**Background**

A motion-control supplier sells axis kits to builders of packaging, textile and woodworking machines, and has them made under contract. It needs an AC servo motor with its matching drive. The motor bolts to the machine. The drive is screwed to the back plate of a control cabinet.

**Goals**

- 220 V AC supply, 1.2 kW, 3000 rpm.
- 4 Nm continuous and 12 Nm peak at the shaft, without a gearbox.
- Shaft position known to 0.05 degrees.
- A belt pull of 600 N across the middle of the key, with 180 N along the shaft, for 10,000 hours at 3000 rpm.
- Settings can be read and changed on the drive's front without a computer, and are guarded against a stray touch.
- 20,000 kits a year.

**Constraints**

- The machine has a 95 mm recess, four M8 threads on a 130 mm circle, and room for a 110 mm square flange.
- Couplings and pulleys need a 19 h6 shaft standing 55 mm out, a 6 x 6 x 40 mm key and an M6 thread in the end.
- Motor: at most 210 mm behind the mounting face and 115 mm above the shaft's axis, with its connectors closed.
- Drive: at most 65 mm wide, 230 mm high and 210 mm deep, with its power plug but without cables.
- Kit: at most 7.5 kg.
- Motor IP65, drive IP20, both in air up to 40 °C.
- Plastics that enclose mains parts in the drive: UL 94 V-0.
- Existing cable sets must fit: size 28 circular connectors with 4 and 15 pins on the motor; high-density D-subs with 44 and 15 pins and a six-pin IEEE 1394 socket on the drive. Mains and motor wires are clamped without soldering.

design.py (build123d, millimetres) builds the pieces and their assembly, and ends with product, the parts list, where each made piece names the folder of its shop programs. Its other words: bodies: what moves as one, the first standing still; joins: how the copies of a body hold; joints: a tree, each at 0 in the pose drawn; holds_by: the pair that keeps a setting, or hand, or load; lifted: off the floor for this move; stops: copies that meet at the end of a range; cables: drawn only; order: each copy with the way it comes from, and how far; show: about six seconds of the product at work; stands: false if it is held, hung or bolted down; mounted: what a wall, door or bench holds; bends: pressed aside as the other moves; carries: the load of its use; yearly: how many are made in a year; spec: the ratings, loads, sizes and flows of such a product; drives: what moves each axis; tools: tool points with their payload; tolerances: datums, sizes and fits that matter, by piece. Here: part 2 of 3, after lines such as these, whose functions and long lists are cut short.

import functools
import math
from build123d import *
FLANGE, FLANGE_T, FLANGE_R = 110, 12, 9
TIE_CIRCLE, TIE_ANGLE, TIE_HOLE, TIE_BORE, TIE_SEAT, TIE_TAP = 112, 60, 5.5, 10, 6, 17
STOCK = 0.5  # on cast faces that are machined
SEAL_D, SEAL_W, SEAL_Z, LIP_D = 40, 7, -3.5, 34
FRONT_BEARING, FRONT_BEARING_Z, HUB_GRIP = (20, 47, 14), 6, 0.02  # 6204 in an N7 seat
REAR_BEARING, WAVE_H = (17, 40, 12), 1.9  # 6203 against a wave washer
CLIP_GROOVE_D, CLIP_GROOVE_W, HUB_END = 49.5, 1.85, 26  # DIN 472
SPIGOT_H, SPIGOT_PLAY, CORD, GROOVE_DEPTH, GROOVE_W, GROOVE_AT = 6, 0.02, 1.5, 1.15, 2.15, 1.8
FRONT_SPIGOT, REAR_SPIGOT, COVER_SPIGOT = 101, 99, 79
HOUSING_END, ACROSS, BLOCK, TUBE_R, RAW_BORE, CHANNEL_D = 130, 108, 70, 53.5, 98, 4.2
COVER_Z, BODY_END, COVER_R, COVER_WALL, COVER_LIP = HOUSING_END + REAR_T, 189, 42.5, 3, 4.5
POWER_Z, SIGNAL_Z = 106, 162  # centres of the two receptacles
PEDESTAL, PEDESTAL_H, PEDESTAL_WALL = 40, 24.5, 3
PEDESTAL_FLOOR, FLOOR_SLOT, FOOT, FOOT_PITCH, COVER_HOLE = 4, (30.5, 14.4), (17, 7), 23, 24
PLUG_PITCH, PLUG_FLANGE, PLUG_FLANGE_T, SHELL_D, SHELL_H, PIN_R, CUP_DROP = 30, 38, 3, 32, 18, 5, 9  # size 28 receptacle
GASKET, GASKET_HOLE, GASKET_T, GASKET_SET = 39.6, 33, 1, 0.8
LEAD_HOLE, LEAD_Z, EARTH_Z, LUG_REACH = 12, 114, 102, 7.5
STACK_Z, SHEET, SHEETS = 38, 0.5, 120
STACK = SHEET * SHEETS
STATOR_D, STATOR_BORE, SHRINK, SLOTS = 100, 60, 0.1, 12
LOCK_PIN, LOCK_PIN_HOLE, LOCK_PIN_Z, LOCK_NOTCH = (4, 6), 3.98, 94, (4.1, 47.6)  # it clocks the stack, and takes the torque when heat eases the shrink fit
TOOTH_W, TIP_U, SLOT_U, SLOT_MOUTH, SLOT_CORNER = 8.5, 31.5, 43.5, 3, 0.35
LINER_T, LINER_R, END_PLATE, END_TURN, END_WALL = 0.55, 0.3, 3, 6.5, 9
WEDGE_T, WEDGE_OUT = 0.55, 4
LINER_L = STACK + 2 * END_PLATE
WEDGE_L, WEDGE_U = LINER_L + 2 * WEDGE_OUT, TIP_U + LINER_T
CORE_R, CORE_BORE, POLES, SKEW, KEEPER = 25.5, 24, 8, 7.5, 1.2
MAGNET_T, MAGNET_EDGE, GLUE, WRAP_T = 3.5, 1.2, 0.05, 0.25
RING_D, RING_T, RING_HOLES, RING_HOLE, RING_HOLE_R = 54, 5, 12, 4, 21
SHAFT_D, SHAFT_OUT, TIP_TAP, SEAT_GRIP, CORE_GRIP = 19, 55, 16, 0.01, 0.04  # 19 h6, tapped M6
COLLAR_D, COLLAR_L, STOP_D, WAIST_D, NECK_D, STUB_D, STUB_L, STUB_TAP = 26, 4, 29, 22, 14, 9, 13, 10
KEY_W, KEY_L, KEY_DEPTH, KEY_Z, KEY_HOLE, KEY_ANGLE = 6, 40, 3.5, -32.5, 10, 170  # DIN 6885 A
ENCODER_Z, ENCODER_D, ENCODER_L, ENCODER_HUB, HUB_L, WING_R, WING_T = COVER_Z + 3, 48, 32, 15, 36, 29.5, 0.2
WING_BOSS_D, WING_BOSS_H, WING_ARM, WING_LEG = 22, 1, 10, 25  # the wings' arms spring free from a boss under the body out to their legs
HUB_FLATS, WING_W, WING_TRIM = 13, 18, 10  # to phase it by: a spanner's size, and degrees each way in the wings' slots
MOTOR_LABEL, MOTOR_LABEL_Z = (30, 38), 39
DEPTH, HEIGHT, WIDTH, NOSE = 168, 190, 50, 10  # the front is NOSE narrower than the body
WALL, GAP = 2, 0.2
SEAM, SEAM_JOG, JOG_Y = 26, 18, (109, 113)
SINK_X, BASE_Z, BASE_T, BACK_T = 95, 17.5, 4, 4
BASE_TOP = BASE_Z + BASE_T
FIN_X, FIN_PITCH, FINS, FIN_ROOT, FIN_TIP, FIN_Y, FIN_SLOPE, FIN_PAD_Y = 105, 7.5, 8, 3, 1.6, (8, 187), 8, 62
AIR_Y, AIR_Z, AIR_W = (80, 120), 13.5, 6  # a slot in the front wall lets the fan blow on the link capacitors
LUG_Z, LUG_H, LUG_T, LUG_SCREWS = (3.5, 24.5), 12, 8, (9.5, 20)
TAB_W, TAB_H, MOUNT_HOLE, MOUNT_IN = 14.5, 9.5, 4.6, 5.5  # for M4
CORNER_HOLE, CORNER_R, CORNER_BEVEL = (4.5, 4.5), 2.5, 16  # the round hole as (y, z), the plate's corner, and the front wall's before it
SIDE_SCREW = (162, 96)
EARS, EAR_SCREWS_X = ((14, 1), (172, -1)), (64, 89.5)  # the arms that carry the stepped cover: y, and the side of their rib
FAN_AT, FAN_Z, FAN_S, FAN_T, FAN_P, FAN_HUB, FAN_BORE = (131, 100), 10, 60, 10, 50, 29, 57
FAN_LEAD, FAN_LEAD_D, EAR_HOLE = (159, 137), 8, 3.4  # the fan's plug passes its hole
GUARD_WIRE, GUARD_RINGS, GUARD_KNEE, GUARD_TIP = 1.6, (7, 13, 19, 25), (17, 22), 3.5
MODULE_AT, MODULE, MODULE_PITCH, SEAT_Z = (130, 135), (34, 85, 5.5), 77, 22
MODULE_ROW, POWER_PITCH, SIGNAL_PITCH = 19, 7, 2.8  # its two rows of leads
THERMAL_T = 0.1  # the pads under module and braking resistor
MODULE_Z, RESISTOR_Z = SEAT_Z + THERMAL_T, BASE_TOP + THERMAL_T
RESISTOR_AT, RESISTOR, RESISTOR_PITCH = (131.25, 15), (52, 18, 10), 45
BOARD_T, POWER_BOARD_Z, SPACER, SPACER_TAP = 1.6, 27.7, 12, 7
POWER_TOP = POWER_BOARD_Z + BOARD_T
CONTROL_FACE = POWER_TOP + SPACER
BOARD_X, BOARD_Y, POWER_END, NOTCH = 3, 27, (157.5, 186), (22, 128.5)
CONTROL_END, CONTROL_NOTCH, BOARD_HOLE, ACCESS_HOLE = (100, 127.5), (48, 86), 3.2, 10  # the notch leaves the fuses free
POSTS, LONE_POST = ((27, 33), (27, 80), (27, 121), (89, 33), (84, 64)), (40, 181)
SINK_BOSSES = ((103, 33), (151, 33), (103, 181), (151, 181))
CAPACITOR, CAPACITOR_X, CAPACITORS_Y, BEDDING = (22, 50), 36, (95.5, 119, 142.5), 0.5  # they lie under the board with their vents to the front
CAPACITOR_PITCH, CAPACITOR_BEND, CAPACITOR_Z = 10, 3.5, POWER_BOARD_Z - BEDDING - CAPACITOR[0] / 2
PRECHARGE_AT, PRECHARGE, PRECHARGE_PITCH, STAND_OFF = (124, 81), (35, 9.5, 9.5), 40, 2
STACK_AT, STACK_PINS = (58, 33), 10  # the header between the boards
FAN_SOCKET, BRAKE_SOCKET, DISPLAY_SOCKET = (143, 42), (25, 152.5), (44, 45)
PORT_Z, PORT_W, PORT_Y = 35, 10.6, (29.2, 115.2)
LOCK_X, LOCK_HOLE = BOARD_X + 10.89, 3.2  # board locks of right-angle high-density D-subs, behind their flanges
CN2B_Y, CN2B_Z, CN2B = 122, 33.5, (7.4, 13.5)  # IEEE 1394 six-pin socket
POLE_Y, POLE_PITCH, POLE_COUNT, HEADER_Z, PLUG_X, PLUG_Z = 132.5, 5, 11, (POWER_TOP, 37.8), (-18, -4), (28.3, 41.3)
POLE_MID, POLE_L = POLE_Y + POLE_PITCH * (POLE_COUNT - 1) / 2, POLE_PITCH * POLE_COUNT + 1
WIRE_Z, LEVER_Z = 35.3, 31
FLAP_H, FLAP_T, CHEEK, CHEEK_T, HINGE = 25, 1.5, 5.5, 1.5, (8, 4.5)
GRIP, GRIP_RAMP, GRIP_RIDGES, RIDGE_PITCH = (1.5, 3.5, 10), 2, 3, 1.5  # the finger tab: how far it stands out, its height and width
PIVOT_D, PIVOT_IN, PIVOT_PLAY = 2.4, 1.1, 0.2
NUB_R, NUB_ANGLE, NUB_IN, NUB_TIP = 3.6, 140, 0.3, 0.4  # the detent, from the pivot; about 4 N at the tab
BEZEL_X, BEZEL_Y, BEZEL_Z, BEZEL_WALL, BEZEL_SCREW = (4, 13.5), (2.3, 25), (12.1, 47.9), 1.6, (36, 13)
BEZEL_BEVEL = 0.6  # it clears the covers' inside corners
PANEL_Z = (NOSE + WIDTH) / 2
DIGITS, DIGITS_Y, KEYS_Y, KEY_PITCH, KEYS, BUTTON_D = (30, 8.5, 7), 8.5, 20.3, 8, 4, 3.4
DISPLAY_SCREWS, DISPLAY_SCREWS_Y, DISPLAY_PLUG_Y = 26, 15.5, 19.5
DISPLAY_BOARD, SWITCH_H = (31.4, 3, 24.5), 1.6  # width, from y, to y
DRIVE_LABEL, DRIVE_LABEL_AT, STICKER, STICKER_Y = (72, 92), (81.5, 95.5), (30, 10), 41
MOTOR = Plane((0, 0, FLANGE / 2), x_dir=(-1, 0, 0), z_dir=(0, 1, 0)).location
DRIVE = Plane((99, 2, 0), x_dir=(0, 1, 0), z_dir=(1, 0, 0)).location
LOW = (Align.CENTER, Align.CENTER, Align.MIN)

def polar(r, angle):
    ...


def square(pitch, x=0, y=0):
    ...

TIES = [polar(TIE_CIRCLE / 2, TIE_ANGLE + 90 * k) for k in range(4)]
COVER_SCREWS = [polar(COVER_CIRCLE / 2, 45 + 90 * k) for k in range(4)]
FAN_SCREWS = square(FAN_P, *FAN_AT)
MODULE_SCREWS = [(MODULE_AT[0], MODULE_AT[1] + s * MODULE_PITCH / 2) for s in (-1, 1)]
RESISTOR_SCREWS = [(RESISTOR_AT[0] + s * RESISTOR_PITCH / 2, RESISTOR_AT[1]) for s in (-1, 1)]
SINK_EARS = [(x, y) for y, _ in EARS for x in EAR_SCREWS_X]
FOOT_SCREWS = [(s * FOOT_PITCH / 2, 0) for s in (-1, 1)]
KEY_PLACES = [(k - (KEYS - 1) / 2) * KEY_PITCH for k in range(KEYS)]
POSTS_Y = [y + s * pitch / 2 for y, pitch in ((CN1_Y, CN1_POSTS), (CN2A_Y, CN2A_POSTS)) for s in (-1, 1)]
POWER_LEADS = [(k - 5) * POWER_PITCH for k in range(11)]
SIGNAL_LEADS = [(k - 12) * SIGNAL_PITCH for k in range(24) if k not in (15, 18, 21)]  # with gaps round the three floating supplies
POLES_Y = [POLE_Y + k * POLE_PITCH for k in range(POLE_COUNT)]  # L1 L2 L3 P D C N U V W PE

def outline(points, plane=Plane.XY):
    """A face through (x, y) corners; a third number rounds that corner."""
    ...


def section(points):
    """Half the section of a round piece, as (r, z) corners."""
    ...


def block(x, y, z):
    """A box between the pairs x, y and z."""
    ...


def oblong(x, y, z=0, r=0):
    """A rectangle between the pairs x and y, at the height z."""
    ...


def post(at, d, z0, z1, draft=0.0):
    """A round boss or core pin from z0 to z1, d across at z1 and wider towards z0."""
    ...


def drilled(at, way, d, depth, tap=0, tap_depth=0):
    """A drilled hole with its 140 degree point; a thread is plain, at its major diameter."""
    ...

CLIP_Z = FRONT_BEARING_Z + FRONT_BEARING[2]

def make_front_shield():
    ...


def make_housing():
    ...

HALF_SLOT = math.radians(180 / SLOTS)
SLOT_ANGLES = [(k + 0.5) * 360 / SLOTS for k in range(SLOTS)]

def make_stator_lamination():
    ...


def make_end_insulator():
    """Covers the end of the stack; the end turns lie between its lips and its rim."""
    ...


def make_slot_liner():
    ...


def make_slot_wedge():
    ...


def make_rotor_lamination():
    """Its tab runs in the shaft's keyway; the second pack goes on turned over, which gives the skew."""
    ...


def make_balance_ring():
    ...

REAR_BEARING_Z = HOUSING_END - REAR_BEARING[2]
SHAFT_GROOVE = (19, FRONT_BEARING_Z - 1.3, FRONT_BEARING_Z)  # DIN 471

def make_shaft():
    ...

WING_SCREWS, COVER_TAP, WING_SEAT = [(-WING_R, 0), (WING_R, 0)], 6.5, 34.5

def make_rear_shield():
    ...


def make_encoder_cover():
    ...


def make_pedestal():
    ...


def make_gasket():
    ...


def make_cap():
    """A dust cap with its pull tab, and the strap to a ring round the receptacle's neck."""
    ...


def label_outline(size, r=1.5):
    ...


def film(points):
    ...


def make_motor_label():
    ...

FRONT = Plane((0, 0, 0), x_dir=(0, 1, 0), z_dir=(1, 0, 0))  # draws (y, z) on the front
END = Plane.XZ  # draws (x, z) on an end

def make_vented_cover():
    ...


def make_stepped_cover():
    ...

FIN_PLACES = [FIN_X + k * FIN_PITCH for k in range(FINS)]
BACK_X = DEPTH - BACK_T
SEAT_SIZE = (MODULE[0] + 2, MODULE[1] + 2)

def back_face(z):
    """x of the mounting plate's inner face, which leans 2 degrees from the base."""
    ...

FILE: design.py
@functools.cache
def heat_sink_casting():
    (fx, fy), (mx, my) = FAN_AT, MODULE_AT
    top, slot_z = WIDTH - WALL, WIDTH - TAB_W / 2
    with BuildPart() as sink:
        for x in FIN_PLACES:
            loft([oblong((x - FIN_ROOT / 2, x + FIN_ROOT / 2), FIN_Y, BASE_Z, 0.7), oblong((x - FIN_TIP / 2, x + FIN_TIP / 2), (FIN_Y[0] + FIN_SLOPE, FIN_Y[1] - FIN_SLOPE), 0, 0.7)], ruled=True)
        add([post((x, FIN_PAD_Y), 3.2, BASE_Z, 0, 1.5) for x in FIN_PLACES[::2]])  # ejector pads
        extrude(oblong((fx - FAN_S / 2 - 1, fx + FAN_S / 2 + 1), (fy - FAN_S / 2 - 1.5, fy + FAN_S / 2 + 1.5), 0), FAN_Z + 0.6, taper=2.5, mode=Mode.SUBTRACT)
        extrude(oblong((FAN_LEAD[0] - 5.5, FAN_LEAD[0] + 3), (fy + FAN_P / 2, FAN_LEAD[1] + 7), 0), BASE_Z, taper=2, mode=Mode.SUBTRACT)  # the last fin stops for the fan's leads
        extrude(oblong((SINK_X, SINK_X + 3.8), (0, HEIGHT), BASE_TOP), -BASE_TOP, taper=2)  # front wall
        extrude(outline([(0, 0), (CORNER_BEVEL, 0), (0, CORNER_BEVEL)], FRONT.offset(SINK_X)), 4, dir=(1, 0, 0), mode=Mode.SUBTRACT)
        extrude(oblong((SINK_X, BACK_X + 2), (0, HEIGHT), BASE_TOP), -BASE_T, taper=2)  # base
        for y in (0, HEIGHT - 2.5):
            extrude(oblong((SINK_X, BACK_X + 2), (y, y + 2.5), BASE_TOP), SEAM - BASE_TOP, taper=3)  # rims under the cover's ends
        extrude(outline([(back_face(0), 0), (BACK_X, BASE_TOP), (back_face(top), top), (DEPTH, top), (DEPTH, 0)], END), HEIGHT, dir=(0, 1, 0))  # mounting plate
        extrude(outline([(FIN_Y[1] - FIN_SLOPE, 0), (HEIGHT, 0), (HEIGHT, BASE_Z), (FIN_Y[1], BASE_Z)], FRONT.offset(BACK_X)), BACK_T, dir=(1, 0, 0), mode=Mode.SUBTRACT)  # it ends with the fins
        extrude(outline([(HEIGHT - 1, WIDTH - TAB_W), (HEIGHT + TAB_H, WIDTH - TAB_W, 1.5), (HEIGHT + TAB_H, WIDTH, 1.5), (HEIGHT + GAP, WIDTH), (HEIGHT + GAP, top), (HEIGHT - 1, top)], FRONT.offset(BACK_X)), BACK_T, dir=(1, 0, 0))
        extrude(outline([(BACK_X - 1, SEAM + 1), (back_face(SEAM + 1), SEAM + 1), (back_face(WIDTH + 1), WIDTH + 1), (BACK_X - 1, WIDTH + 1)], END.offset(2 - HEIGHT)), TAB_H + 3, dir=(0, 1, 0), mode=Mode.SUBTRACT)
        with BuildSketch(FRONT.offset(BACK_X - 1)):
            with Locations((HEIGHT + TAB_H, slot_z)):
                SlotCenterToCenter(2 * (TAB_H - MOUNT_IN) + 1, MOUNT_HOLE)
            with Locations(CORNER_HOLE):
                Circle(MOUNT_HOLE / 2)
            add(oblong((0, CORNER_R), (0, CORNER_R)) - Pos(CORNER_R, CORNER_R) * Circle(CORNER_R, mode=Mode.PRIVATE))
        extrude(amount=BACK_T + 1, mode=Mode.SUBTRACT)
        for reach in (LUG_Z[0], LUG_Z[1]):
            extrude(oblong((SINK_X, SINK_X + LUG_T), (HEIGHT - 2, HEIGHT + LUG_H), BASE_TOP, 1), reach - BASE_TOP, taper=1.5)  # earth lug
        for y, side in EARS:
            across, tip = lambda a, b: sorted((y + side * a, y + side * b)), EAR_SCREWS_X[0] - 5
            extrude(oblong((tip, SINK_X + 2), across(-5, 7), BASE_TOP, 2), -BASE_T, taper=2.5)
            loft([oblong((tip + 2, SINK_X + 2), across(3.7, 6.7), BASE_Z), oblong((SINK_X - 6, SINK_X + 2), across(4.2, 6.2), WALL + 2)], ruled=True)
        extrude(oblong((mx - SEAT_SIZE[0] / 2, mx + SEAT_SIZE[0] / 2), (my - SEAT_SIZE[1] / 2, my + SEAT_SIZE[1] / 2), BASE_TOP, 2), SEAT_Z + STOCK - BASE_TOP, taper=10)
        add([post(at, 6.5, BASE_TOP, POWER_BOARD_Z + STOCK, 2) for at in SINK_BOSSES])
        add([post(at, 7.5, BASE_Z, FAN_Z, 3) for at in FAN_SCREWS] + [post(at, 7.5, BASE_Z, FAN_Z + 0.6, 3) for at in MODULE_SCREWS])
        x, y = SIDE_SCREW
        extrude(oblong((x - 3.6, BACK_X + 2.5), (y - 3.6, y + 3.6), BASE_TOP, 2.5), top - BASE_TOP, taper=1.2)
    return sink.part


BOSS_TAP, SIDE_TAP = 7, 7.5


def make_heat_sink():
    with BuildPart() as sink:
        add(heat_sink_casting())
        extrude(oblong((MODULE_AT[0] - SEAT_SIZE[0] / 2, MODULE_AT[0] + SEAT_SIZE[0] / 2), (MODULE_AT[1] - SEAT_SIZE[1] / 2, MODULE_AT[1] + SEAT_SIZE[1] / 2), SEAT_Z), 1, mode=Mode.SUBTRACT)
        add([post(at, 8, POWER_BOARD_Z, POWER_BOARD_Z + 1) for at in SINK_BOSSES], mode=Mode.SUBTRACT)
        add([drilled((*at, POWER_BOARD_Z), (0, 0, -1), 2.5, BOSS_TAP + 1.2, 3, BOSS_TAP) for at in SINK_BOSSES], mode=Mode.SUBTRACT)
        add(drilled((*SIDE_SCREW, WIDTH - WALL), (0, 0, -1), 2.5, SIDE_TAP + 1.5, 3, SIDE_TAP), mode=Mode.SUBTRACT)
        add([post(at, 4, FAN_Z - 1, SEAT_Z) for at in FAN_SCREWS + MODULE_SCREWS] + [post(at, 3, BASE_Z, SEAT_Z) for at in RESISTOR_SCREWS] + [post(at, EAR_HOLE, BASE_Z, SEAT_Z) for at in SINK_EARS], mode=Mode.SUBTRACT)
        add(post(FAN_LEAD, FAN_LEAD_D, BASE_Z, SEAT_Z), mode=Mode.SUBTRACT)
        add([Solid.make_cylinder(2, LUG_T + 2, FRONT.offset(SINK_X - 1).shift_origin((SINK_X - 1, HEIGHT + LUG_H / 2, z))) for z in LUG_SCREWS], mode=Mode.SUBTRACT)
        with BuildSketch(FRONT.offset(SINK_X)):
            with Locations((sum(AIR_Y) / 2, AIR_Z)):
                SlotCenterToCenter(AIR_Y[1] - AIR_Y[0], AIR_W)
        extrude(amount=4, mode=Mode.SUBTRACT)
    return sink.part


SIDES = (-1, 1)
NUB_AT, HALF_OPEN = polar(NUB_R, NUB_ANGLE), 180 - NUB_ANGLE  # the pivot's bevel lies opposite the nub, where the detent doesn't load it
CHEEK_GAP = BEZEL_Z[0] - NOSE - CHEEK_T


def bezel_side(side):
    """On the hinge's axis in one side of the bezel, with z inward."""
    return Pos(*HINGE, BEZEL_Z[side > 0]) * (Rot(180, 0, 0) if side > 0 else Rot())


def nub(side, play=0.0):
    """A cone of 45 degrees on a cheek; with play, the dimple that it clicks into."""
    root, tip = -CHEEK_GAP - 0.2, NUB_IN + play
    return bezel_side(side) * post((NUB_AT[0], -side * NUB_AT[1]), NUB_TIP + play, root, tip, 45)


def pivot(side):
    """A stub on a shoulder. Its bevel spreads the cheek as the flap is pushed on half open; spread by hand, the cheek lets it go."""
    r = PIVOT_D / 2
    with BuildPart() as stub:
        add([post((0, 0), PIVOT_D + 0.8, -CHEEK_GAP - 0.2, -PIVOT_PLAY), post((0, 0), PIVOT_D, -CHEEK_GAP, PIVOT_IN)])
        extrude(outline([(r, -PIVOT_PLAY / 2), (r, PIVOT_IN), (0, PIVOT_IN)], END).rotate(Axis.Z, side * HALF_OPEN), r, both=True, mode=Mode.SUBTRACT)
    return bezel_side(side) * stub.part


def flap_inside():
    """The room between the cheeks; it widens from pivot and nub towards both ends."""
    with BuildPart() as room:
        for y, draft in ((0, 0.05), (HINGE[1], 0), (HINGE[1] + NUB_AT[1], 0), (FLAP_H, 0.2)):
            x, low, high = FLAP_T - draft, NOSE + CHEEK_T - draft, WIDTH - CHEEK_T + draft
            with BuildSketch(END.offset(-y)):
                add(outline([(x, low, 0.4), (14, low), (14, high), (x, high, 0.4)]))
        loft(ruled=True)
    return room.part


def make_flap():
    (x, y), (out, high, wide) = HINGE, GRIP
    inside, hinge = flap_inside(), [piece for side in SIDES for piece in (pivot(side), nub(side))]
    with BuildPart() as flap:
        with BuildSketch(Plane.XY.offset(NOSE)):
            add(outline([(0, 0), (x, 0), (x, y), (CHEEK, y), (CHEEK, FLAP_H), (0, FLAP_H)]))
            with Locations(HINGE):
                Circle(y)
        extrude(amount=WIDTH - NOSE)
        add(inside, mode=Mode.SUBTRACT)
        add(hinge)
        add([block((-out, 0), (FLAP_H - high, FLAP_H), (NOSE - 1, NOSE - 1 + wide)), block((0, FLAP_T), (FLAP_H - high, FLAP_H), (NOSE - 1, NOSE))])  # finger tab
        extrude(outline([(0, FLAP_H - high - GRIP_RAMP), (0, FLAP_H - high), (-out, FLAP_H - high)], Plane.XY.offset(NOSE)), CHEEK_T)  # its gusset
        with BuildSketch(FRONT.offset(-out)):
            with Locations(*[(FLAP_H - high / 2, NOSE + (k + 0.5) * RIDGE_PITCH) for k in range(GRIP_RIDGES)]):
                Rectangle(high, RIDGE_PITCH / 2)
        extrude(amount=-0.3)
    return flap.part


def bezel_hinge_holes(side):
    return [bezel_side(side) * post((0, 0), PIVOT_D + PIVOT_PLAY, -1, BEZEL_WALL + 0.2), nub(side, 0.05)]


def bezel_room():
    (x0, x1), (y0, y1), (z0, z1) = BEZEL_X, BEZEL_Y, BEZEL_Z
    mouth = outline([(y, z, 0.5) for y, z in ((y0 + BEZEL_WALL, z0 + BEZEL_WALL), (y1 - BEZEL_WALL, z0 + BEZEL_WALL), (y1 - BEZEL_WALL, z1 - BEZEL_WALL), (y0 + BEZEL_WALL, z1 - BEZEL_WALL))], FRONT.offset(x1))
    return extrude(mouth, x0 + BEZEL_WALL - x1, taper=0.7, mode=Mode.PRIVATE)


TONGUE_TOP, TONGUE_DRAFT = BEZEL_Z[0] + BEZEL_WALL, math.tan(math.radians(0.6))


def tongue_draft():
    """The wedge by which the bezel's tongue thins towards its end."""
    wedge = [(BEZEL_X[1], TONGUE_TOP), (BEZEL_X[1] + 60, TONGUE_TOP), (BEZEL_X[1] + 60, TONGUE_TOP - 60 * TONGUE_DRAFT)]
    return Solid.extrude(outline(wedge, END), (0, BEZEL_Y[1], 0))


def make_bezel():
    (x0, x1), (y0, y1), (z0, z1), (sx, sy) = BEZEL_X, BEZEL_Y, BEZEL_Z, BEZEL_SCREW
    room = bezel_room()
    with BuildPart() as bezel:
        extrude(outline([(x0, y0 + 0.15), (x1, y0), (x1, y1), (x0, y1 - 0.15)], Plane.XY.offset(z0)), z1 - z0)
        chamfer(bezel.faces().sort_by(Axis.Y)[0].edges().filter_by(Plane.XY), BEZEL_BEVEL)
        add(room, mode=Mode.SUBTRACT)
        extrude(outline([(x1, y0 + 3), (sx + 4, sy - 4, 2), (sx + 4, sy + 4, 2), (x1, y1 - 3)], Plane.XY.offset(z0)), BEZEL_WALL)  # the tongue that is screwed down
        add([tongue_draft(), post(BEZEL_SCREW, 3.2, z0, TONGUE_TOP), *[hole for side in SIDES for hole in bezel_hinge_holes(side)]], mode=Mode.SUBTRACT)
        for side in (-1, 1):
            at = Plane((0, DISPLAY_SCREWS_Y, PANEL_Z + side * DISPLAY_SCREWS / 2), z_dir=(1, 0, 0))
            add(at * post((0, 0), 4.4, x0 + 1, x1, 0.7))
            extrude(outline([(DISPLAY_SCREWS_Y + a * 0.55, PANEL_Z + side * (DISPLAY_SCREWS / 2 + b)) for a, b in ((-1, 1), (1, 1), (1, 4), (-1, 4))], FRONT.offset(x0 + 1)), x1 - x0 - 1, taper=0.7)
            add(at * post((0, 0), 1.6, x1, x0 + BEZEL_WALL, 0.5), mode=Mode.SUBTRACT)
        with BuildSketch(FRONT.offset(x0)):
            with Locations((DIGITS_Y, PANEL_Z)):
                RectangleRounded(DIGITS[1] - 1, DIGITS[0] - 1, 0.5)
            with Locations(*[(KEYS_Y, PANEL_Z + z) for z in KEY_PLACES]):
                Circle(BUTTON_D / 2 + 0.2)
        extrude(amount=BEZEL_WALL, mode=Mode.SUBTRACT)
    return bezel.part


PAD_T, KEY_OUT = 0.6, 3.3
PLUNGER = BEZEL_X[1] - SWITCH_H - BEZEL_X[0] - BEZEL_WALL


def make_keypad():
    """Four keys on one web; z = 0 lies against the inside of the bezel."""
    with BuildPart() as pad:
        with BuildSketch():
            RectangleRounded((KEYS - 1) * KEY_PITCH + 5, 4.8, 1.5)
        extrude(amount=-PAD_T)
        add([p for x in KEY_PLACES for p in (post((x, 0), BUTTON_D - 0.1, 0, KEY_OUT, 1), post((x, 0), 3, 0, -PLUNGER, 1))])
        fillet(pad.edges().group_by(Axis.Z)[-1], 0.5)
    return pad.part


def power_board_outline():
    return [(NOTCH[0], BOARD_Y, 1), (POWER_END[0], BOARD_Y, 1), (*POWER_END, 1), (BOARD_X, POWER_END[1], 1), (BOARD_X, NOTCH[1], 1), (*NOTCH, 1)]


def control_board_outline():
    """It lies with its parts towards the power board, so its own y is the drive's -y."""
    (x1, y1), (nx, ny) = CONTROL_END, CONTROL_NOTCH
    return [(x, -y, 1) for x, y in ((BOARD_X, BOARD_Y), (x1, BOARD_Y), (x1, ny), (nx, ny), (nx, y1), (BOARD_X, y1))]


def display_board_outline():
    wide, low, high = DISPLAY_BOARD
    return [(-wide / 2, low, 1), (wide / 2, low, 1), (wide / 2, high, 1), (-wide / 2, high, 1)]


POWER_HOLES = [(at, BOARD_HOLE) for at in (*POSTS, LONE_POST, *SINK_BOSSES)] + [(at, ACCESS_HOLE) for at in MODULE_SCREWS]
CONTROL_HOLES = [((x, -y), BOARD_HOLE) for x, y in POSTS]
# plated holes of the heavy leads: module, link capacitors, precharge resistor, resistor socket, and the board locks of the D-subs
MODULE_HOLES = [((MODULE_AT[0] - MODULE_ROW, MODULE_AT[1] + y), 2.3) for y in POWER_LEADS]
CAPACITOR_HOLES = [((CAPACITOR_X + CAPACITOR[1] + CAPACITOR_BEND, y + s * CAPACITOR_PITCH / 2), 1.3) for y in CAPACITORS_Y for s in (-1, 1)]
PRECHARGE_HOLES = [((PRECHARGE_AT[0] + s * PRECHARGE_PITCH / 2, PRECHARGE_AT[1]), 1.1) for s in (-1, 1)]
BRAKE_HOLES = [((BRAKE_SOCKET[0] + s * 3.96, BRAKE_SOCKET[1]), 1.7) for s in (-1, 1)]
LOCK_HOLES = [((LOCK_X, -y), LOCK_HOLE) for y in POSTS_Y]
DISPLAY_HOLES = [((s * DISPLAY_SCREWS / 2, DISPLAY_SCREWS_Y), 2.4) for s in (-1, 1)]


def board(edge, holes):
    with BuildPart() as bare:
        extrude(outline(edge), BOARD_T, dir=(0, 0, 1))
        add([post(at, d, 0, BOARD_T) for at, d in holes], mode=Mode.SUBTRACT)
    return bare.part


def make_power_board():
    return board(power_board_outline(), POWER_HOLES + MODULE_HOLES + CAPACITOR_HOLES + PRECHARGE_HOLES + BRAKE_HOLES)


def make_control_board():
    return board(control_board_outline(), CONTROL_HOLES + LOCK_HOLES)


def make_display_board():
    return board(display_board_outline(), DISPLAY_HOLES)


SHEET_T = 0.4


def insulating_sheet_outlines():
    """Its edge keeps clear of the four bosses, and runs round the module's seat."""
    (x0, y0), (x1, y1), (mx, my) = SINK_BOSSES[0], SINK_BOSSES[-1], MODULE_AT
    w, h = SEAT_SIZE[0] / 2 + 0.3, SEAT_SIZE[1] / 2 + 0.3
    edge = [(x0 - 4, y0 + 5), (x1 + 3, y0 + 5), (x1 + 3, y1 - 5), (mx + w, y1 - 5), (mx + w, my - h), (mx - w, my - h), (mx - w, y1 - 5), (x0 - 4, y1 - 5)]
    return [(x, y, 1) for x, y in edge]


def make_insulating_sheet():
    with BuildPart() as sheet:
        extrude(outline(insulating_sheet_outlines()), SHEET_T, dir=(0, 0, 1))
    return sheet.part


def make_drive_label():
    return film(label_outline(DRIVE_LABEL))


def make_model_sticker():
    return film(label_outline(STICKER, 2))


# the two films beside the power plug, as (z, y) on the front
NAME_STRIP = [(NOSE + 0.3, 117.5, 0.5), (SEAM_JOG - 0.3, JOG_Y[1] + 0.5, 0.5), (SEAM_JOG - 0.3, HEIGHT - 0.5, 0.5), (NOSE + 0.3, HEIGHT - 0.5, 0.5)]
POLE_STRIP = [(z, y, 0.5) for z, y in (
    (SEAM_JOG + 0.3, JOG_Y[1] + 0.3), (SEAM + 0.5, JOG_Y[0]), (SEAM + 0.5, 116.5), (22.3, 118.5), (22.3, 125.5), (26.8, 128), (26.8, HEIGHT - 0.5), (SEAM_JOG + 0.3, HEIGHT - 0.5))]


def make_name_strip():
    return film(NAME_STRIP)


def make_pole_strip():
    return film(POLE_STRIP)


# ================================================================ bought pieces
def screw(d, length, head, high, kind):
    """ISO 4762 "socket", ISO 7045 "pan", ISO 7046 "flat" or a "tapping" screw; the head bears on z = 0, but a flat one has its top there."""
    tip = [(0, -length), (0.1 * d, -length), (d / 2, 0.8 * d - length)] if kind == "tapping" else [(0, -length), (0.38 * d, -length), (d / 2, 0.12 * d - length)]
    crown = {"socket": [(d / 2, 0), (head / 2, 0), (head / 2, high, 0.1 * d)], "flat": [(d / 2, (d - head) / 2 - 0.15), (head / 2, -0.15), (head / 2, 0)]}
    top = 0 if kind == "flat" else high
    with BuildPart() as part:
        revolve(section([*tip, *crown.get(kind, [(d / 2, 0), (head / 2, 0), (head / 2, high, 0.55 * high)]), (0, top)]), Axis.Z)
        with BuildSketch(Plane.XY.offset(top)):
            if kind == "socket":
                RegularPolygon((d - 1) / 2, 6, major_radius=False)
            else:
                Rectangle(0.55 * head, 0.2 * d)
                Rectangle(0.2 * d, 0.55 * head)
        extrude(amount=-0.55 * high, mode=Mode.SUBTRACT)
    return part.part


def ring(bore, outside, high, edge=0.0):
    with BuildPart() as part:
        Cylinder(outside / 2, high, align=LOW)
        Hole(bore / 2)
        if edge:
            chamfer(part.edges().filter_by(GeomType.CIRCLE), edge)
    return part.part


def bearing_rings(bore, outside, wide):
    split = bore + 0.32 * (outside - bore)
    balls = lambda play: Pos(0, 0, wide / 2) * Torus(split / 2 + 1.6, 2.4 + play)
    return ring(bore, split, wide, 0.3) - balls(0.03), ring(split + 0.1, outside, wide, 0.3) + balls(0)


def o_ring(spigot_d):
    """At its size as sold; its groove stretches it by under 1%."""
    with BuildPart() as part:
        Torus((spigot_d - CORD) / 2, CORD / 2)
    return part.part


def lock_washer(outside, wide, high):
    """DIN 127 B, pressed flat."""
    with BuildPart() as washer:
        Cylinder(outside / 2, high, align=LOW)
        Hole(outside / 2 - wide)
        with Locations(Location((outside / 2, 0, high / 2), (30, 0, 0))):
            Box(outside / 2, 0.3, 4 * high, mode=Mode.SUBTRACT)
    return washer.part


def captive(pan_screw, *washers):
    """A screw whose washers were put on before its thread was rolled; the first of them bears on z = 0."""
    with BuildPart() as part:
        z = 0
        for piece in (*washers, pan_screw):
            with Locations((0, 0, z)):
                add(piece)
            z += piece.bounding_box().max.Z
    return part.part


def make_lock_pin():
    with BuildPart() as pin:
        Cylinder(LOCK_PIN[0] / 2, LOCK_PIN[1], align=LOW)
        chamfer(pin.edges().filter_by(GeomType.CIRCLE), 0.4)
    return pin.part


def make_shaft_seal():
    r, h, w = FRONT_BEARING[0] / 2, (SEAL_D - FRONT_BEARING[0]) / 2, SEAL_W
    case = [(0.93, 0), (1, 0.1), (1, 0.9), (0.93, 1), (0.76, 1), (0.72, 0.95), (0.72, 0.28)]
    lip = [(0.3, 0.28), (0.25, 0.42), (0.3, 0.56), (0.3, 0.76), (0.36, 0.8), (0.36, 0.88), (0.3, 0.95), (0.23, 0.95), (0, 0.72), (0.205, 0.28), (0, 0.1), (0, 0.04), (0.22, 0)]
    with BuildPart() as seal:
        revolve(section([(r + a * h, b * w) for a, b in case] + [(r + a * w, b * w) for a, b in lip]), Axis.Z)
    return seal.part


def make_wave_washer():
    turns, wave = [math.radians(10 * i) for i in range(36)], (WAVE_H - 0.5) / 2
    edges = [Edge.make_spline([(r * math.cos(a), r * math.sin(a), wave + wave * math.cos(3 * a)) for a in turns], periodic=True) for r in (16.6, 19.8)]
    with BuildPart() as washer:
        extrude(Face.make_surface_from_curves(*edges), amount=0.5, dir=(0, 0, 1))
    return washer.part


def make_bore_circlip():
    outer = CLIP_GROOVE_D / 2
    with BuildPart() as clip:
        with BuildSketch():
            Circle(outer)
            with Locations((0, -0.9)):
                Circle(outer - 3.5, mode=Mode.SUBTRACT)
            with Locations((-6.2, 3.9 - outer), (6.2, 3.9 - outer)):
                Circle(2.8)
                Circle(1.25, mode=Mode.SUBTRACT)
            Rectangle(7.3, 2 * outer, align=(Align.CENTER, Align.MAX), mode=Mode.SUBTRACT)
        extrude(amount=1.75)
    return clip.part


def make_shaft_circlip():
    inner = SHAFT_GROOVE[0] / 2
    with BuildPart() as clip:
        with BuildSketch():
            with Locations((0, 0.5)):
                Circle(inner + 2.1)
            with Locations((-3.8, -inner - 1.3), (3.8, -inner - 1.3)):
                Circle(2.1)
                Circle(1, mode=Mode.SUBTRACT)
            Circle(inner, mode=Mode.SUBTRACT)
            Rectangle(3.6, 2 * inner, align=(Align.CENTER, Align.MAX), mode=Mode.SUBTRACT)
        extrude(amount=1.2)
    return clip.part


def make_key():
    with BuildPart() as key:
        with BuildSketch():
            SlotOverall(KEY_L, KEY_W)
            with Locations((KEY_HOLE - KEY_L / 2, 0)):
                Circle(1.5, mode=Mode.SUBTRACT)  # jacking hole
        extrude(amount=KEY_W)
        chamfer(key.faces().sort_by(Axis.Z)[-1].outer_wire().edges(), 0.3)
    return key.part


COIL_U = (WEDGE_U + WEDGE_T + 0.05, SLOT_U - LINER_T - 0.25)


def make_coil():
    """40 turns round one tooth, which points along x; they fill half of its section."""
    with BuildPart() as coil:
        for u in COIL_U:
            with BuildSketch(Plane.YZ.offset(u)):
                RectangleRounded(2 * (u * math.tan(HALF_SLOT) - 0.35), LINER_L + 2 * END_TURN, END_TURN)
        loft(ruled=True)
        Box(2 * SLOT_U, TOOTH_W + 2 * LINER_T, LINER_L, mode=Mode.SUBTRACT)
    return coil.part


def make_magnet():
    inner = CORE_R + GLUE
    half = 180 / POLES - math.degrees((KEEPER / 2 + 0.15) / CORE_R)
    with BuildPart() as magnet:
        with BuildSketch():
            with BuildLine():
                ThreePointArc(polar(inner, -half), (inner, 0), polar(inner, half))
                ThreePointArc(polar(inner + MAGNET_EDGE, -half), (CORE_R + MAGNET_T, 0), polar(inner + MAGNET_EDGE, half))
                for side in (-half, half):
                    Line(polar(inner, side), polar(inner + MAGNET_EDGE, side))
            make_face()
        extrude(amount=STACK / 2)
    return magnet.part


def make_encoder_body():
    """With its two-winged spring plate, which holds it from turning and follows the shaft's end float; z = 0 is the shoulder of the shaft."""
    foot, plate = COVER_Z - ENCODER_Z, -WING_BOSS_H
    with BuildPart() as body:
        Cylinder(ENCODER_D / 2, ENCODER_L, align=LOW)
        fillet(body.edges().sort_by(Axis.Z)[-1], 2)
        add(post((0, 0), WING_BOSS_D, plate - WING_T, 0))
        add(block((-WING_LEG, WING_LEG), (-WING_ARM / 2, WING_ARM / 2), (plate - WING_T, plate)))
        for side in (-1, 1):
            run = [(WING_LEG - WING_T, plate), (WING_LEG - WING_T, foot), (WING_R + 3.5, foot), (WING_R + 3.5, foot + WING_T), (WING_LEG, foot + WING_T), (WING_LEG, plate)]
            extrude(section([(side * x, z) for x, z in run]), WING_W / 2, both=True)
        with BuildSketch(Plane.XY.offset(foot)):
            for angle in (0, 180):
                SlotArc(Edge.make_circle(WING_R, start_angle=angle - WING_TRIM, end_angle=angle + WING_TRIM), 3.4)
        extrude(amount=WING_T, mode=Mode.SUBTRACT)
        Hole(ENCODER_HUB / 2 + 0.03)
        add(block((-5, 5), (ENCODER_D / 2 - 2, ENCODER_D / 2 + 2), (14, 24)))  # socket of its lead
    return body.part


def make_encoder_hub():
    with BuildPart() as hub:
        revolve(section([(STUB_D / 2 + 0.3, 0), (ENCODER_HUB / 2, 0), (ENCODER_HUB / 2, HUB_L), (2.25, HUB_L), (2.25, STUB_L + 1), (STUB_D / 2, STUB_L + 1), (STUB_D / 2, 0.3)]), Axis.Z)
        with Locations(*[(side * (HUB_FLATS / 2 + 1), 0, ENCODER_L + 0.5) for side in (-1, 1)]):
            Box(2, ENCODER_HUB, HUB_L, align=LOW, mode=Mode.SUBTRACT)
    return hub.part


def receptacle(pins, d):
    """A size 28 flange receptacle; z = 0 is the underside of the flange, the solder cups hang below."""
    top = PLUG_FLANGE_T + SHELL_H
    with BuildPart() as part:
        with BuildSketch():
            RectangleRounded(PLUG_FLANGE, PLUG_FLANGE, 3)
            with Locations(*square(PLUG_PITCH)):
                Circle(1.7, mode=Mode.SUBTRACT)
        extrude(amount=PLUG_FLANGE_T)
        revolve(section([(0, -5), (11, -5), (11, 0), (SHELL_D / 2, 0), (SHELL_D / 2, top - 0.8), (SHELL_D / 2 - 0.8, top), (14, top), (14, 6), (0, 6)]), Axis.Z)
        add(block((-1, 1), (12.8, 14.5), (6, top - 2)))  # polarising key
        add([post(at, d, -CUP_DROP, top - 5) for at in pins])
    return part.part


POWER_CUPS = [polar(PIN_R, a) for a in (90, 0, 270, 180)]  # 1 earth, 2 U, 3 V, 4 W
LUG_T_RING, LUG_TOP = 0.8, 9


def make_earth_lug():
    with BuildPart() as lug:
        with BuildSketch():
            Circle(4)
            Rectangle(LUG_REACH + 1, 3.6, align=(Align.MIN, Align.CENTER))
            Circle(2.15, mode=Mode.SUBTRACT)
        extrude(amount=LUG_T_RING)
        add(post((LUG_REACH, 0), 3.8, 0, LUG_TOP))
    return lug.part


def make_fan_frame():
    with BuildPart() as frame:
        with BuildSketch():
            RectangleRounded(FAN_S, FAN_S, 4.2)
            Circle(FAN_BORE / 2, mode=Mode.SUBTRACT)
            with Locations(*square(FAN_P)):
                Circle(2.15, mode=Mode.SUBTRACT)
        extrude(amount=FAN_T)
        with BuildSketch():
            Circle(FAN_HUB / 2)
            with PolarLocations((FAN_HUB + FAN_BORE) / 4, 3, -90):
                Rectangle((FAN_BORE - FAN_HUB) / 2 + 1.5, 3.8)
        extrude(amount=1.6)
        add(post((0, 0), 8, 0, FAN_T - 2))  # bearing tube
    return frame.part

def make_fan_rotor():
    low, high, tip = 2, FAN_T - 0.5, FAN_BORE / 2 - 0.8
    with BuildPart() as blade:
        for r, lean in ((FAN_HUB / 2 - 1.5, 40), (tip + 2, 22)):
            c, s = math.cos(math.radians(lean)), math.sin(math.radians(lean))
            half = (high - low - 0.8) / s / 2 * 0.94
            with BuildSketch(Plane((r, 0, (low + high) / 2), (0, c, s), (1, 0, 0))):
                with BuildLine():
                    ThreePointArc((-half, 0), (0, half * 0.14 + 0.9), (half, 0))
                    ThreePointArc((half, 0), (0, half * 0.14), (-half, 0))
                make_face()
        loft()
        add(post((0, 0), 2 * tip, low, high), mode=Mode.INTERSECT)
    with BuildPart() as rotor:
        add(post((0, 0), FAN_HUB, low, high))
        fillet(rotor.edges().group_by(Axis.Z)[-1], 1.2)
        for k in range(7):
            add(blade.part.rotate(Axis.Z, 360 / 7 * k))
        add(post((0, 0), 8.06, 0, FAN_T - 1.97), mode=Mode.SUBTRACT)
    return rotor.part


def bush(hole, bore, long):
    """A rubber bush for leads; z = 0 is the underside of its flange."""
    with BuildPart() as part:
        add([post((0, 0), hole + 0.2, 0, -long), post((0, 0), hole + 1.6, 0, 1)])
        Hole(bore / 2)
    return part.part


def make_fan_guard():
    """Four wire rings under two V-shaped legs with eyes."""
    r = GUARD_WIRE / 2
    with BuildPart() as guard:
        for x, y in square(FAN_P):
            eye, knee, tip = Vector(x, y, r), Vector(math.copysign(GUARD_KNEE[0], x), math.copysign(GUARD_KNEE[1], y), r + 2.2), Vector(0, math.copysign(GUARD_TIP, y), r + 2.2)
            with Locations(eye):
                Torus(2.2 + r, r)
            start, foot = (eye + Vector(knee.X - x, knee.Y - y).normalized() * out for out in (2.2 + r, 5))
            add([Solid.make_cylinder(r - 0.05, (b - a).length, Plane(a, z_dir=b - a)) for a, b in ((start, foot), (foot, knee), (knee, tip))])
            with Locations(foot, knee, *[tip] * (x > 0)):
                Sphere(r - 0.02)
        for radius in GUARD_RINGS:
            with Locations((0, 0, r + 1.1)):
                Torus(radius, r - 0.1)
    return guard.part


def make_power_module():
    """A moulded converter, brake and inverter module; z = 0 is its cooling face."""
    w, long, high = MODULE
    with BuildPart() as module:
        with BuildSketch():
            RectangleRounded(w, long, 1.5)
            with Locations((0, MODULE_PITCH / 2), (0, -MODULE_PITCH / 2)):
                Circle(2.25, mode=Mode.SUBTRACT)
        extrude(amount=high)
        for side, leads, across in ((-1, POWER_LEADS, 2), (1, SIGNAL_LEADS, 0.6)):
            with BuildSketch(Plane.XY.offset(3.5)):
                with Locations(*[(side * (MODULE_ROW - 1), y) for y in leads]):
                    Rectangle(3, across)
            extrude(amount=POWER_BOARD_Z - MODULE_Z - 3.5)
    return module.part


def make_braking_resistor():
    long, wide, high = RESISTOR
    with BuildPart() as resistor:
        Box(long, wide, 2, align=LOW)
        Box(RESISTOR_PITCH - 8, wide, high, align=LOW)
        with Locations((RESISTOR_PITCH / 2, 0), (-RESISTOR_PITCH / 2, 0)):
            Hole(1.7)
    return resistor.part


def thermal_pad(size, holes, d):
    with BuildPart() as pad:
        with BuildSketch():
            RectangleRounded(*size[:2], 1.5)
            with Locations(*holes):
                Circle(d / 2, mode=Mode.SUBTRACT)
        extrude(amount=THERMAL_T)
    return pad.part


def bent_lead(d, *points):
    with BuildPart() as wire:
        with BuildLine() as run:
            FilletPolyline(*points, radius=1.5 * d)
        with BuildSketch(Plane(points[0], z_dir=run.line % 0)):
            Circle(d / 2)
        sweep(path=run.line)
    return wire.part


def make_link_capacitor():
    """Along x from its scored vent; the leads are bent up through the board."""
    (d, long), bend, top = CAPACITOR, CAPACITOR[1] + CAPACITOR_BEND, POWER_TOP + 1 - CAPACITOR_Z
    leads = [bent_lead(1, (long - 1, y, 0), (bend, y, 0), (bend, y, top)) for y in (-CAPACITOR_PITCH / 2, CAPACITOR_PITCH / 2)]
    with BuildPart() as can:
        with BuildSketch(Plane.YZ):
            Circle(d / 2)
        extrude(amount=long)
        fillet(can.edges().filter_by(GeomType.CIRCLE), 1)
        with BuildSketch(Plane.YZ):
            Rectangle(0.6 * d, 0.5)
            Rectangle(0.5, 0.6 * d)
        extrude(amount=0.3, mode=Mode.SUBTRACT)
        add(leads)
    return can.part


def make_capacitor_bedding():
    """One bead across the three cans, at the end away from their leads."""
    with BuildPart() as bead:
        with BuildSketch(Plane.YZ.offset(CAPACITOR_X + 6)):
            add(oblong((CAPACITORS_Y[0] - 7, CAPACITORS_Y[-1] + 7), (POWER_BOARD_Z - 4, POWER_BOARD_Z)))
            with Locations(*[(y, CAPACITOR_Z) for y in CAPACITORS_Y]):
                Circle(CAPACITOR[0] / 2, mode=Mode.SUBTRACT)
        extrude(amount=8)
    return bead.part


def make_precharge_resistor():
    """z = 0 is the board."""
    long, wide, high = PRECHARGE
    z = STAND_OFF + high / 2
    leads = [bent_lead(0.8, (s * (long / 2 - 1), 0, z), (s * PRECHARGE_PITCH / 2, 0, z), (s * PRECHARGE_PITCH / 2, 0, -BOARD_T - 1)) for s in SIDES]
    with BuildPart() as resistor:
        with Locations((0, 0, z)):
            Box(long, wide, high)
        add(leads)
    return resistor.part


def case(size):
    with BuildPart() as part:
        Box(*size, align=LOW)
    return part.part


def make_spacer():
    with BuildPart() as spacer:
        Cylinder(3.245, SPACER, align=LOW)
        chamfer(spacer.edges().filter_by(GeomType.CIRCLE), 0.44)
        with BuildSketch():
            RegularPolygon(2.75, 6, major_radius=False, rotation=30)
        extrude(amount=SPACER, mode=Mode.INTERSECT)
        add([post((0, 0), 2.35, 0, -0.75), post((0, 0), 3, -0.75, -6)])
        chamfer(spacer.edges().group_by(Axis.Z)[0], 0.3)
        add(post((0, 0), 3, SPACER, SPACER - SPACER_TAP), mode=Mode.SUBTRACT)
    return spacer.part


def stack_connector(male):
    with BuildPart() as part:
        Box(STACK_PINS * 2.54, 5.08, 2.5 if male else 8.5, align=LOW)
        with BuildSketch(Plane.XY.offset(2.5)):
            with GridLocations(2.54, 2.54, STACK_PINS, 2):
                Rectangle(0.64, 0.64)
        extrude(amount=6, mode=Mode.ADD if male else Mode.SUBTRACT)
    return part.part


def wire_socket(long, wide, high):
    """A shrouded, keyed wire-to-board socket with its plug in it."""
    with BuildPart() as part:
        Box(long, wide, high - 1.5, align=LOW)
        Box(long - 1.2, wide - 1.2, high, align=LOW)
        add(block((-1, 1), (0, wide / 2 + 0.5), (2, high)))
    return part.part


def d_sub(posts, wide, rows):
    """A right-angle high-density socket. z = 0 is the front of its flange, x runs along it, the board lies at +y."""
    deep = BOARD_X - WALL - 0.2
    with BuildPart() as socket:
        with BuildSketch():
            RectangleRounded(posts + 5.9, 12.5, 1)
        extrude(amount=-deep)
        add(block((-posts / 2 - 2.9, posts / 2 + 2.9), (-6, CONTROL_FACE - PORT_Z), (-deep - 15, -deep)))
        extrude(outline([(-wide / 2 - 0.4, -3.95, 2.4), (wide / 2 + 0.4, -3.95, 2.4), (wide / 2 - 1, 3.95, 2.4), (1 - wide / 2, 3.95, 2.4)]), 6.2)
        extrude(outline([(-wide / 2 + 0.2, -3.45, 2), (wide / 2 - 0.2, -3.45, 2), (wide / 2 - 1.45, 3.45, 2), (1.45 - wide / 2, 3.45, 2)], Plane.XY.offset(5.8)), 1, mode=Mode.SUBTRACT)
        with BuildSketch(Plane.XY.offset(5.8)):
            for k, count in enumerate(rows):
                with Locations((0.57 * (-1) ** k * (1 if count == rows[0] else -1), (k - 1) * 1.98)):
                    with GridLocations(2.29, 0, count, 1):
                        Circle(0.55)
        extrude(amount=-4, mode=Mode.SUBTRACT)
        add([post((s * posts / 2, 0), 2.85, 0, -6) for s in (-1, 1)], mode=Mode.SUBTRACT)
    return socket.part


def make_jack_post():
    with BuildPart() as jack:
        with BuildSketch():
            RegularPolygon(2.38, 6, major_radius=False)
        extrude(amount=5.2)
        add([post((0, 0), 4.7, 0, 6), post((0, 0), 2.85, 0, -5)])
        add(post((0, 0), 2.85, 6, 1.5), mode=Mode.SUBTRACT)
    return jack.part


def make_serial_socket():
    """Upright six-pin socket. z = 0 is its mouth, the board lies at +y."""
    w, h = CN2B[0] / 2, CN2B[1] / 2
    shape = lambda t: [(t - w, t - h, 0.6), (w - t, t - h, 0.6), (w - t, h - 2.4 - t / 2), (1.6 - t / 2, h - t), (t / 2 - 1.6, h - t), (t - w, h - 2.4 - t / 2)]
    with BuildPart() as socket:
        extrude(outline(shape(0)), -19)
        extrude(outline(shape(0.6)), -9, mode=Mode.SUBTRACT)
        add([block((-0.9, 0.9), (-4, 3), (-9, -1.5)), block((-w, w), (0, CONTROL_FACE - CN2B_Z), (-19, -5))])
    return socket.part


HEADER_BACK, NOSE_L = 16, 7


def make_power_header():
    with BuildPart() as header:
        add(block((PLUG_X[1], HEADER_BACK), (-POLE_L / 2, POLE_L / 2), (0, HEADER_Z[1] - HEADER_Z[0])))
        add(block((PLUG_X[1], PLUG_X[1] + NOSE_L + 0.5), (1 - POLE_L / 2, POLE_L / 2 - 1), (1, HEADER_Z[1] - HEADER_Z[0] - 1)), mode=Mode.SUBTRACT)
    return header.part


def make_power_plug():
    """Eleven spring clamps: a round hole for each wire, and a rectangular one for the lever."""
    front = FRONT.offset(PLUG_X[0])
    with BuildPart() as plug:
        extrude(outline([(PLUG_X[0], PLUG_Z[0]), (PLUG_X[1], PLUG_Z[0]), (PLUG_X[1], PLUG_Z[1] - 2), (PLUG_X[1] - 6, PLUG_Z[1]), (PLUG_X[0], PLUG_Z[1], 0.5)], END), POLE_L / 2, both=True)
        add(block((PLUG_X[1], PLUG_X[1] + NOSE_L), (1 - POLE_L / 2, POLE_L / 2 - 1), (HEADER_Z[0] + 0.98, HEADER_Z[1] - 0.98)))
        with BuildSketch(front):
            with Locations(*[(y - POLE_MID, WIRE_Z) for y in POLES_Y]):
                Circle(1.9)
            with Locations(*[(y - POLE_MID, LEVER_Z) for y in POLES_Y]):
                Rectangle(3.2, 2.4)
        extrude(amount=8, mode=Mode.SUBTRACT)
        add([block((PLUG_X[0] + 3, PLUG_X[0] + 7), (y - POLE_MID - 1.5, y - POLE_MID + 1.5), (PLUG_Z[0], PLUG_Z[0] + 0.8)) for y in POLES_Y], mode=Mode.SUBTRACT)
    return plug.part


def make_lever():
    """z = 0 is the middle of the rectangular hole, x = 0 the plug's face."""
    with BuildPart() as lever:
        extrude(outline([(0, 1.2), (-3, 1.2, 1.5), (-3, -6.5, 3), (9, -14.5), (10, -13), (-0.8, -5.3, 1), (-0.8, -1.2), (0, -1.2)], END), 2.2, both=True)
        add(block((0, 6), (-1.62, 1.62), (-1.2, 1.2)))
    return lever.part


def make_link():
    with BuildPart() as link:
        with BuildSketch(FRONT):
            SlotCenterToCenter(POLE_PITCH, 3.4)
        extrude(amount=-4)
        with BuildSketch(FRONT):
            with Locations((-POLE_PITCH / 2, 0), (POLE_PITCH / 2, 0)):
                Circle(1.9)
        extrude(amount=7)
    return link.part


def make_tag():
    with BuildPart() as tag:
        with BuildSketch(FRONT):
            Circle(1.9)
        extrude(amount=7)
        add(block((-0.5, 0), (-2.5, 2.5), (0, 18)))
    return tag.part


def make_digits():
    """Five seven-segment digits; the segments lie a little under the face."""
    with BuildPart() as digits:
        Box(*DIGITS, align=LOW)
        with BuildSketch(Plane.XY.offset(DIGITS[2])):
            with GridLocations(5.7, 0, 5, 1):
                with GridLocations(0, 2.9, 1, 3):
                    Rectangle(2.2, 0.5)
                with GridLocations(3.1, 2.9, 2, 2):
                    Rectangle(0.5, 2.1)
        extrude(amount=-0.2, mode=Mode.SUBTRACT)
    return digits.part


def make_switch():
    with BuildPart() as switch:
        Box(3, 2.5, 1.2, align=LOW)
        Cylinder(0.75, SWITCH_H, align=LOW)
    return switch.part


# ================================================================ where things lie
def on_motor(x=0.0, y=0.0, z=0.0, turn=0.0, flip=False):
    return MOTOR * Pos(x, y, z) * Rot(0, 0, turn) * Rot(180 * flip, 0, 0)


def on_top(x, z, y):
    """On the motor's top, with the piece's z upward and its x to the right."""
    return MOTOR * Plane((x, y, z), x_dir=(-1, 0, 0), z_dir=(0, 1, 0)).location


def on_drive(x=0.0, y=0.0, z=0.0, flip=False):
    return DRIVE * Pos(x, y, z) * Rot(180 * flip, 0, 0)


def on_front(x, y, z, along=(0, 0, 1)):
    """With the piece's z towards the drive's front."""
    return DRIVE * Plane((x, y, z), x_dir=along, z_dir=(-1, 0, 0)).location


def spot(frame, *point):
    return [round(v, 2) for v in (frame * Pos(*point)).position]


def way(frame, *direction):
    return [round(v, 4) for v in (frame * Pos(*direction)).position - frame.position]


TOP = ACROSS / 2
POWER_SEAT, SIGNAL_SEAT = TOP + 2 * GASKET_SET + PEDESTAL_H, TOP + GASKET_SET
RECEPTACLES = ((POWER_Z, POWER_SEAT), (SIGNAL_Z, SIGNAL_SEAT))
SQUEEZE = (GASKET_T - GASKET_SET) / 2
WASHER_M3, WASHER_M4, LOCK_M3, LOCK_M4 = 0.5, 0.8, 0.8, 0.9  # thicknesses
EARTH_Y, MODULE_TOP = HEIGHT + LUG_H / 2, MODULE_Z + MODULE[2]
PACKS = [(STACK_Z + k * STACK / 2, KEY_ANGLE + (0.5 - k) * SKEW) for k in range(2)]  # front face, and the angle of a pole
COIL_ANGLES = [60 + k * 360 / SLOTS for k in range(SLOTS)]  # U, V, W in turn
FLANGE_X, DISPLAY_X = WALL + 0.2, BEZEL_X[1] + BOARD_T
FAN_FACE, FAN_SOCKET_H = FAN_Z - FAN_T, 8

if __name__ == "__main__":
    stator_sheet, rotor_sheet, insulator, liner, coil = make_stator_lamination(), make_rotor_lamination(), make_end_insulator(), make_slot_liner(), make_coil()
    wedge, magnet, balance_ring, gasket, cap = make_slot_wedge(), make_magnet(), make_balance_ring(), make_gasket(), make_cap()
    (front_inner, front_outer), (rear_inner, rear_outer) = bearing_rings(*FRONT_BEARING), bearing_rings(*REAR_BEARING)
    socket_m5x20, socket_m5x25, socket_m4x10, socket_m4x30 = screw(5, 20, 8.5, 5, "socket"), screw(5, 25, 8.5, 5, "socket"), screw(4, 10, 7, 4, "socket"), screw(4, 30, 7, 4, "socket")
    pan_m3x6, pan_m3x8, pan_m3x10 = (screw(3, length, 5.6, 2.4, "pan") for length in (6, 8, 10))
    pan_m4x6, pan_m4x8, pan_m4x16, pan_m4x20 = (screw(4, length, 8, 3.1, "pan") for length in (6, 8, 16, 20))
    tapping_large, tapping_small = screw(2.9, 13, 5.5, 2.4, "tapping"), screw(2.2, 6.5, 4, 1.8, "tapping")
    lock_m3, lock_m4 = lock_washer(6.2, 1.3, LOCK_M3), lock_washer(7.6, 1.5, LOCK_M4)
    washer_m3, washer_m4, insert, spacer = ring(3.2, 7, WASHER_M3), ring(4.3, 9, WASHER_M4), post((0, 0), 4, 0, -5) - post((0, 0), 3, 0, -5), make_spacer()
    receptacle_screw, board_screw = captive(pan_m3x10, washer_m3, lock_m3), captive(pan_m3x8, lock_m3)
    earth_screw, module_screw = captive(pan_m4x8, washer_m4, lock_m4), captive(pan_m4x16, washer_m4, lock_m4)
    capacitor, jack_post, lever, switch, display_socket = make_link_capacitor(), make_jack_post(), make_lever(), make_switch(), wire_socket(9, 4.5, 4.5)

    assembly = Compound(children=[
        on_motor(z=FLANGE_T) * make_housing(),  # Housing-1
        on_motor() * make_front_shield(),  # Front shield-1
        on_motor(z=HOUSING_END) * make_rear_shield(),  # Rear shield-1
        on_motor(z=COVER_Z) * make_encoder_cover(),  # Encoder cover-1
        *[on_motor(*at, TIE_SEAT, flip=True) * socket_m5x20 for at in TIES],  # Front screw
        *[on_motor(*at, COVER_Z) * socket_m5x25 for at in TIES],  # Rear screw
        *[on_motor(*at, COVER_Z + COVER_LIP) * socket_m4x10 for at in COVER_SCREWS],  # Cover screw
        on_motor(z=FLANGE_T + GROOVE_AT + GROOVE_W / 2) * o_ring(FRONT_SPIGOT),  # Front O-ring-1
        on_motor(z=HOUSING_END - GROOVE_AT - GROOVE_W / 2) * o_ring(REAR_SPIGOT),  # Rear O-ring-1
        on_motor(z=COVER_Z + GROOVE_AT + GROOVE_W / 2) * o_ring(COVER_SPIGOT),  # Cover O-ring-1
        *[on_motor(z=STACK_Z + k * SHEET) * stator_sheet for k in range(SHEETS)],  # Stator lamination
        on_top(0, LOCK_PIN_Z, TOP - LOCK_PIN[1]) * make_lock_pin(),  # Stator pin-1
        on_motor(z=STACK_Z, turn=180, flip=True) * insulator,  # End insulator-1
        on_motor(z=STACK_Z + STACK) * insulator,  # End insulator-2
        *[on_motor(z=STACK_Z - END_PLATE, turn=a) * liner for a in SLOT_ANGLES],  # Slot liner
        *[on_motor(z=STACK_Z + STACK / 2, turn=a) * coil for a in COIL_ANGLES],  # Coil
        *[on_motor(z=STACK_Z - END_PLATE - WEDGE_OUT, turn=a) * wedge for a in SLOT_ANGLES],  # Slot wedge
        on_motor(turn=KEY_ANGLE) * make_shaft(),  # Shaft-1
        on_motor(turn=KEY_ANGLE) * Plane((SHAFT_D / 2 - KEY_DEPTH, 0, KEY_Z), x_dir=(0, 0, 1), z_dir=(1, 0, 0)).location * make_key(),  # Key-1
        *[on_motor(z=z + (k + over) * SHEET, turn=KEY_ANGLE, flip=over) * rotor_sheet for over, (z, _) in enumerate(PACKS) for k in range(SHEETS // 2)],  # Rotor lamination
        *[on_motor(z=z, turn=a + k * 360 / POLES) * magnet for z, a in PACKS for k in range(POLES)],  # Magnet
        on_motor(z=STACK_Z) * ring(2 * (CORE_R + MAGNET_T), 2 * (CORE_R + MAGNET_T + WRAP_T), STACK),  # Magnet wrap-1
        *[on_motor(z=z) * balance_ring for z in (STACK_Z - RING_T, STACK_Z + STACK)],  # Balance ring
        on_motor(z=FRONT_BEARING_Z) * front_inner,  # Front bearing inner-1
        on_motor(z=FRONT_BEARING_Z) * front_outer,  # Front bearing outer-1
        on_motor(z=REAR_BEARING_Z) * rear_inner,  # Rear bearing inner-1
        on_motor(z=REAR_BEARING_Z) * rear_outer,  # Rear bearing outer-1
        on_motor(z=CLIP_Z) * make_bore_circlip(),  # Bore circlip-1
        on_motor(z=FRONT_BEARING_Z - 1.2) * make_shaft_circlip(),  # Shaft circlip-1
        on_motor(z=HOUSING_END) * make_wave_washer(),  # Wave washer-1
        on_motor(z=SEAL_Z) * make_shaft_seal(),  # Shaft seal-1
        on_motor(z=ENCODER_Z) * make_encoder_body(),  # Encoder body-1
        on_motor(z=ENCODER_Z) * make_encoder_hub(),  # Encoder hub-1
        on_motor(z=ENCODER_Z + HUB_L) * socket_m4x30,  # Hub screw-1
        *[on_motor(*at, COVER_Z + WING_T) * pan_m3x6 for at in WING_SCREWS],  # Wing screw
        on_top(0, POWER_Z, TOP + GASKET_SET) * make_pedestal(),  # Pedestal-1
        *[on_top(0, z, y - SQUEEZE) * gasket for z, y in ((POWER_Z, TOP), (POWER_Z, POWER_SEAT - GASKET_SET), (SIGNAL_Z, TOP))],  # Gasket
        on_top(0, POWER_Z, POWER_SEAT) * receptacle([(-x, -y) for x, y in POWER_CUPS], 2.4),  # Power receptacle-1
        on_top(0, SIGNAL_Z, SIGNAL_SEAT) * receptacle([polar(8.5, 36 * k) for k in range(10)] + [polar(3.5, 72 * k) for k in range(5)], 1.2),  # Signal receptacle-1
        *[on_top(*at, y + PLUG_FLANGE_T) * receptacle_screw for z, y in RECEPTACLES for at in square(PLUG_PITCH, 0, z)],  # Receptacle screw
        *[on_top(x, POWER_Z, TOP + GASKET_SET + PEDESTAL_FLOOR) * socket_m4x10 for x, _ in FOOT_SCREWS],  # Pedestal screw
        on_top(0, LEAD_Z, TOP) * bush(LEAD_HOLE, 9, 5.5),  # Motor lead bush-1
        *[on_top(0, z, y + PLUG_FLANGE_T) * cap for z, y in RECEPTACLES],  # Cap
        on_top(0, EARTH_Z, TOP) * Rot(0, 0, -90) * make_earth_lug(),  # Earth lug-1
        on_top(0, EARTH_Z, TOP + LUG_T_RING) * captive(pan_m4x6, lock_m4),  # Motor earth screw-1
        on_top(0, MOTOR_LABEL_Z, TOP) * make_motor_label(),  # Motor label-1
        on_drive() * make_heat_sink(),  # Heat sink-1
        on_drive() * make_stepped_cover(),  # Stepped cover-1
        on_drive() * make_vented_cover(),  # Vented cover-1
        on_drive(*SIDE_SCREW, WIDTH) * screw(3, 8, 5.5, 2, "flat"),  # Side screw-1
        *[on_drive(*at, BASE_TOP) * tapping_large for at in SINK_EARS],  # Shell screw
        on_drive(*BEZEL_SCREW, TONGUE_TOP - (BEZEL_SCREW[0] - BEZEL_X[1]) * TONGUE_DRAFT) * screw(2.9, 9.5, 5.5, 2.4, "tapping"),  # Bezel screw-1
        *[on_drive(*at, POWER_BOARD_Z) * insert for at in (*POSTS, LONE_POST)],  # Insert
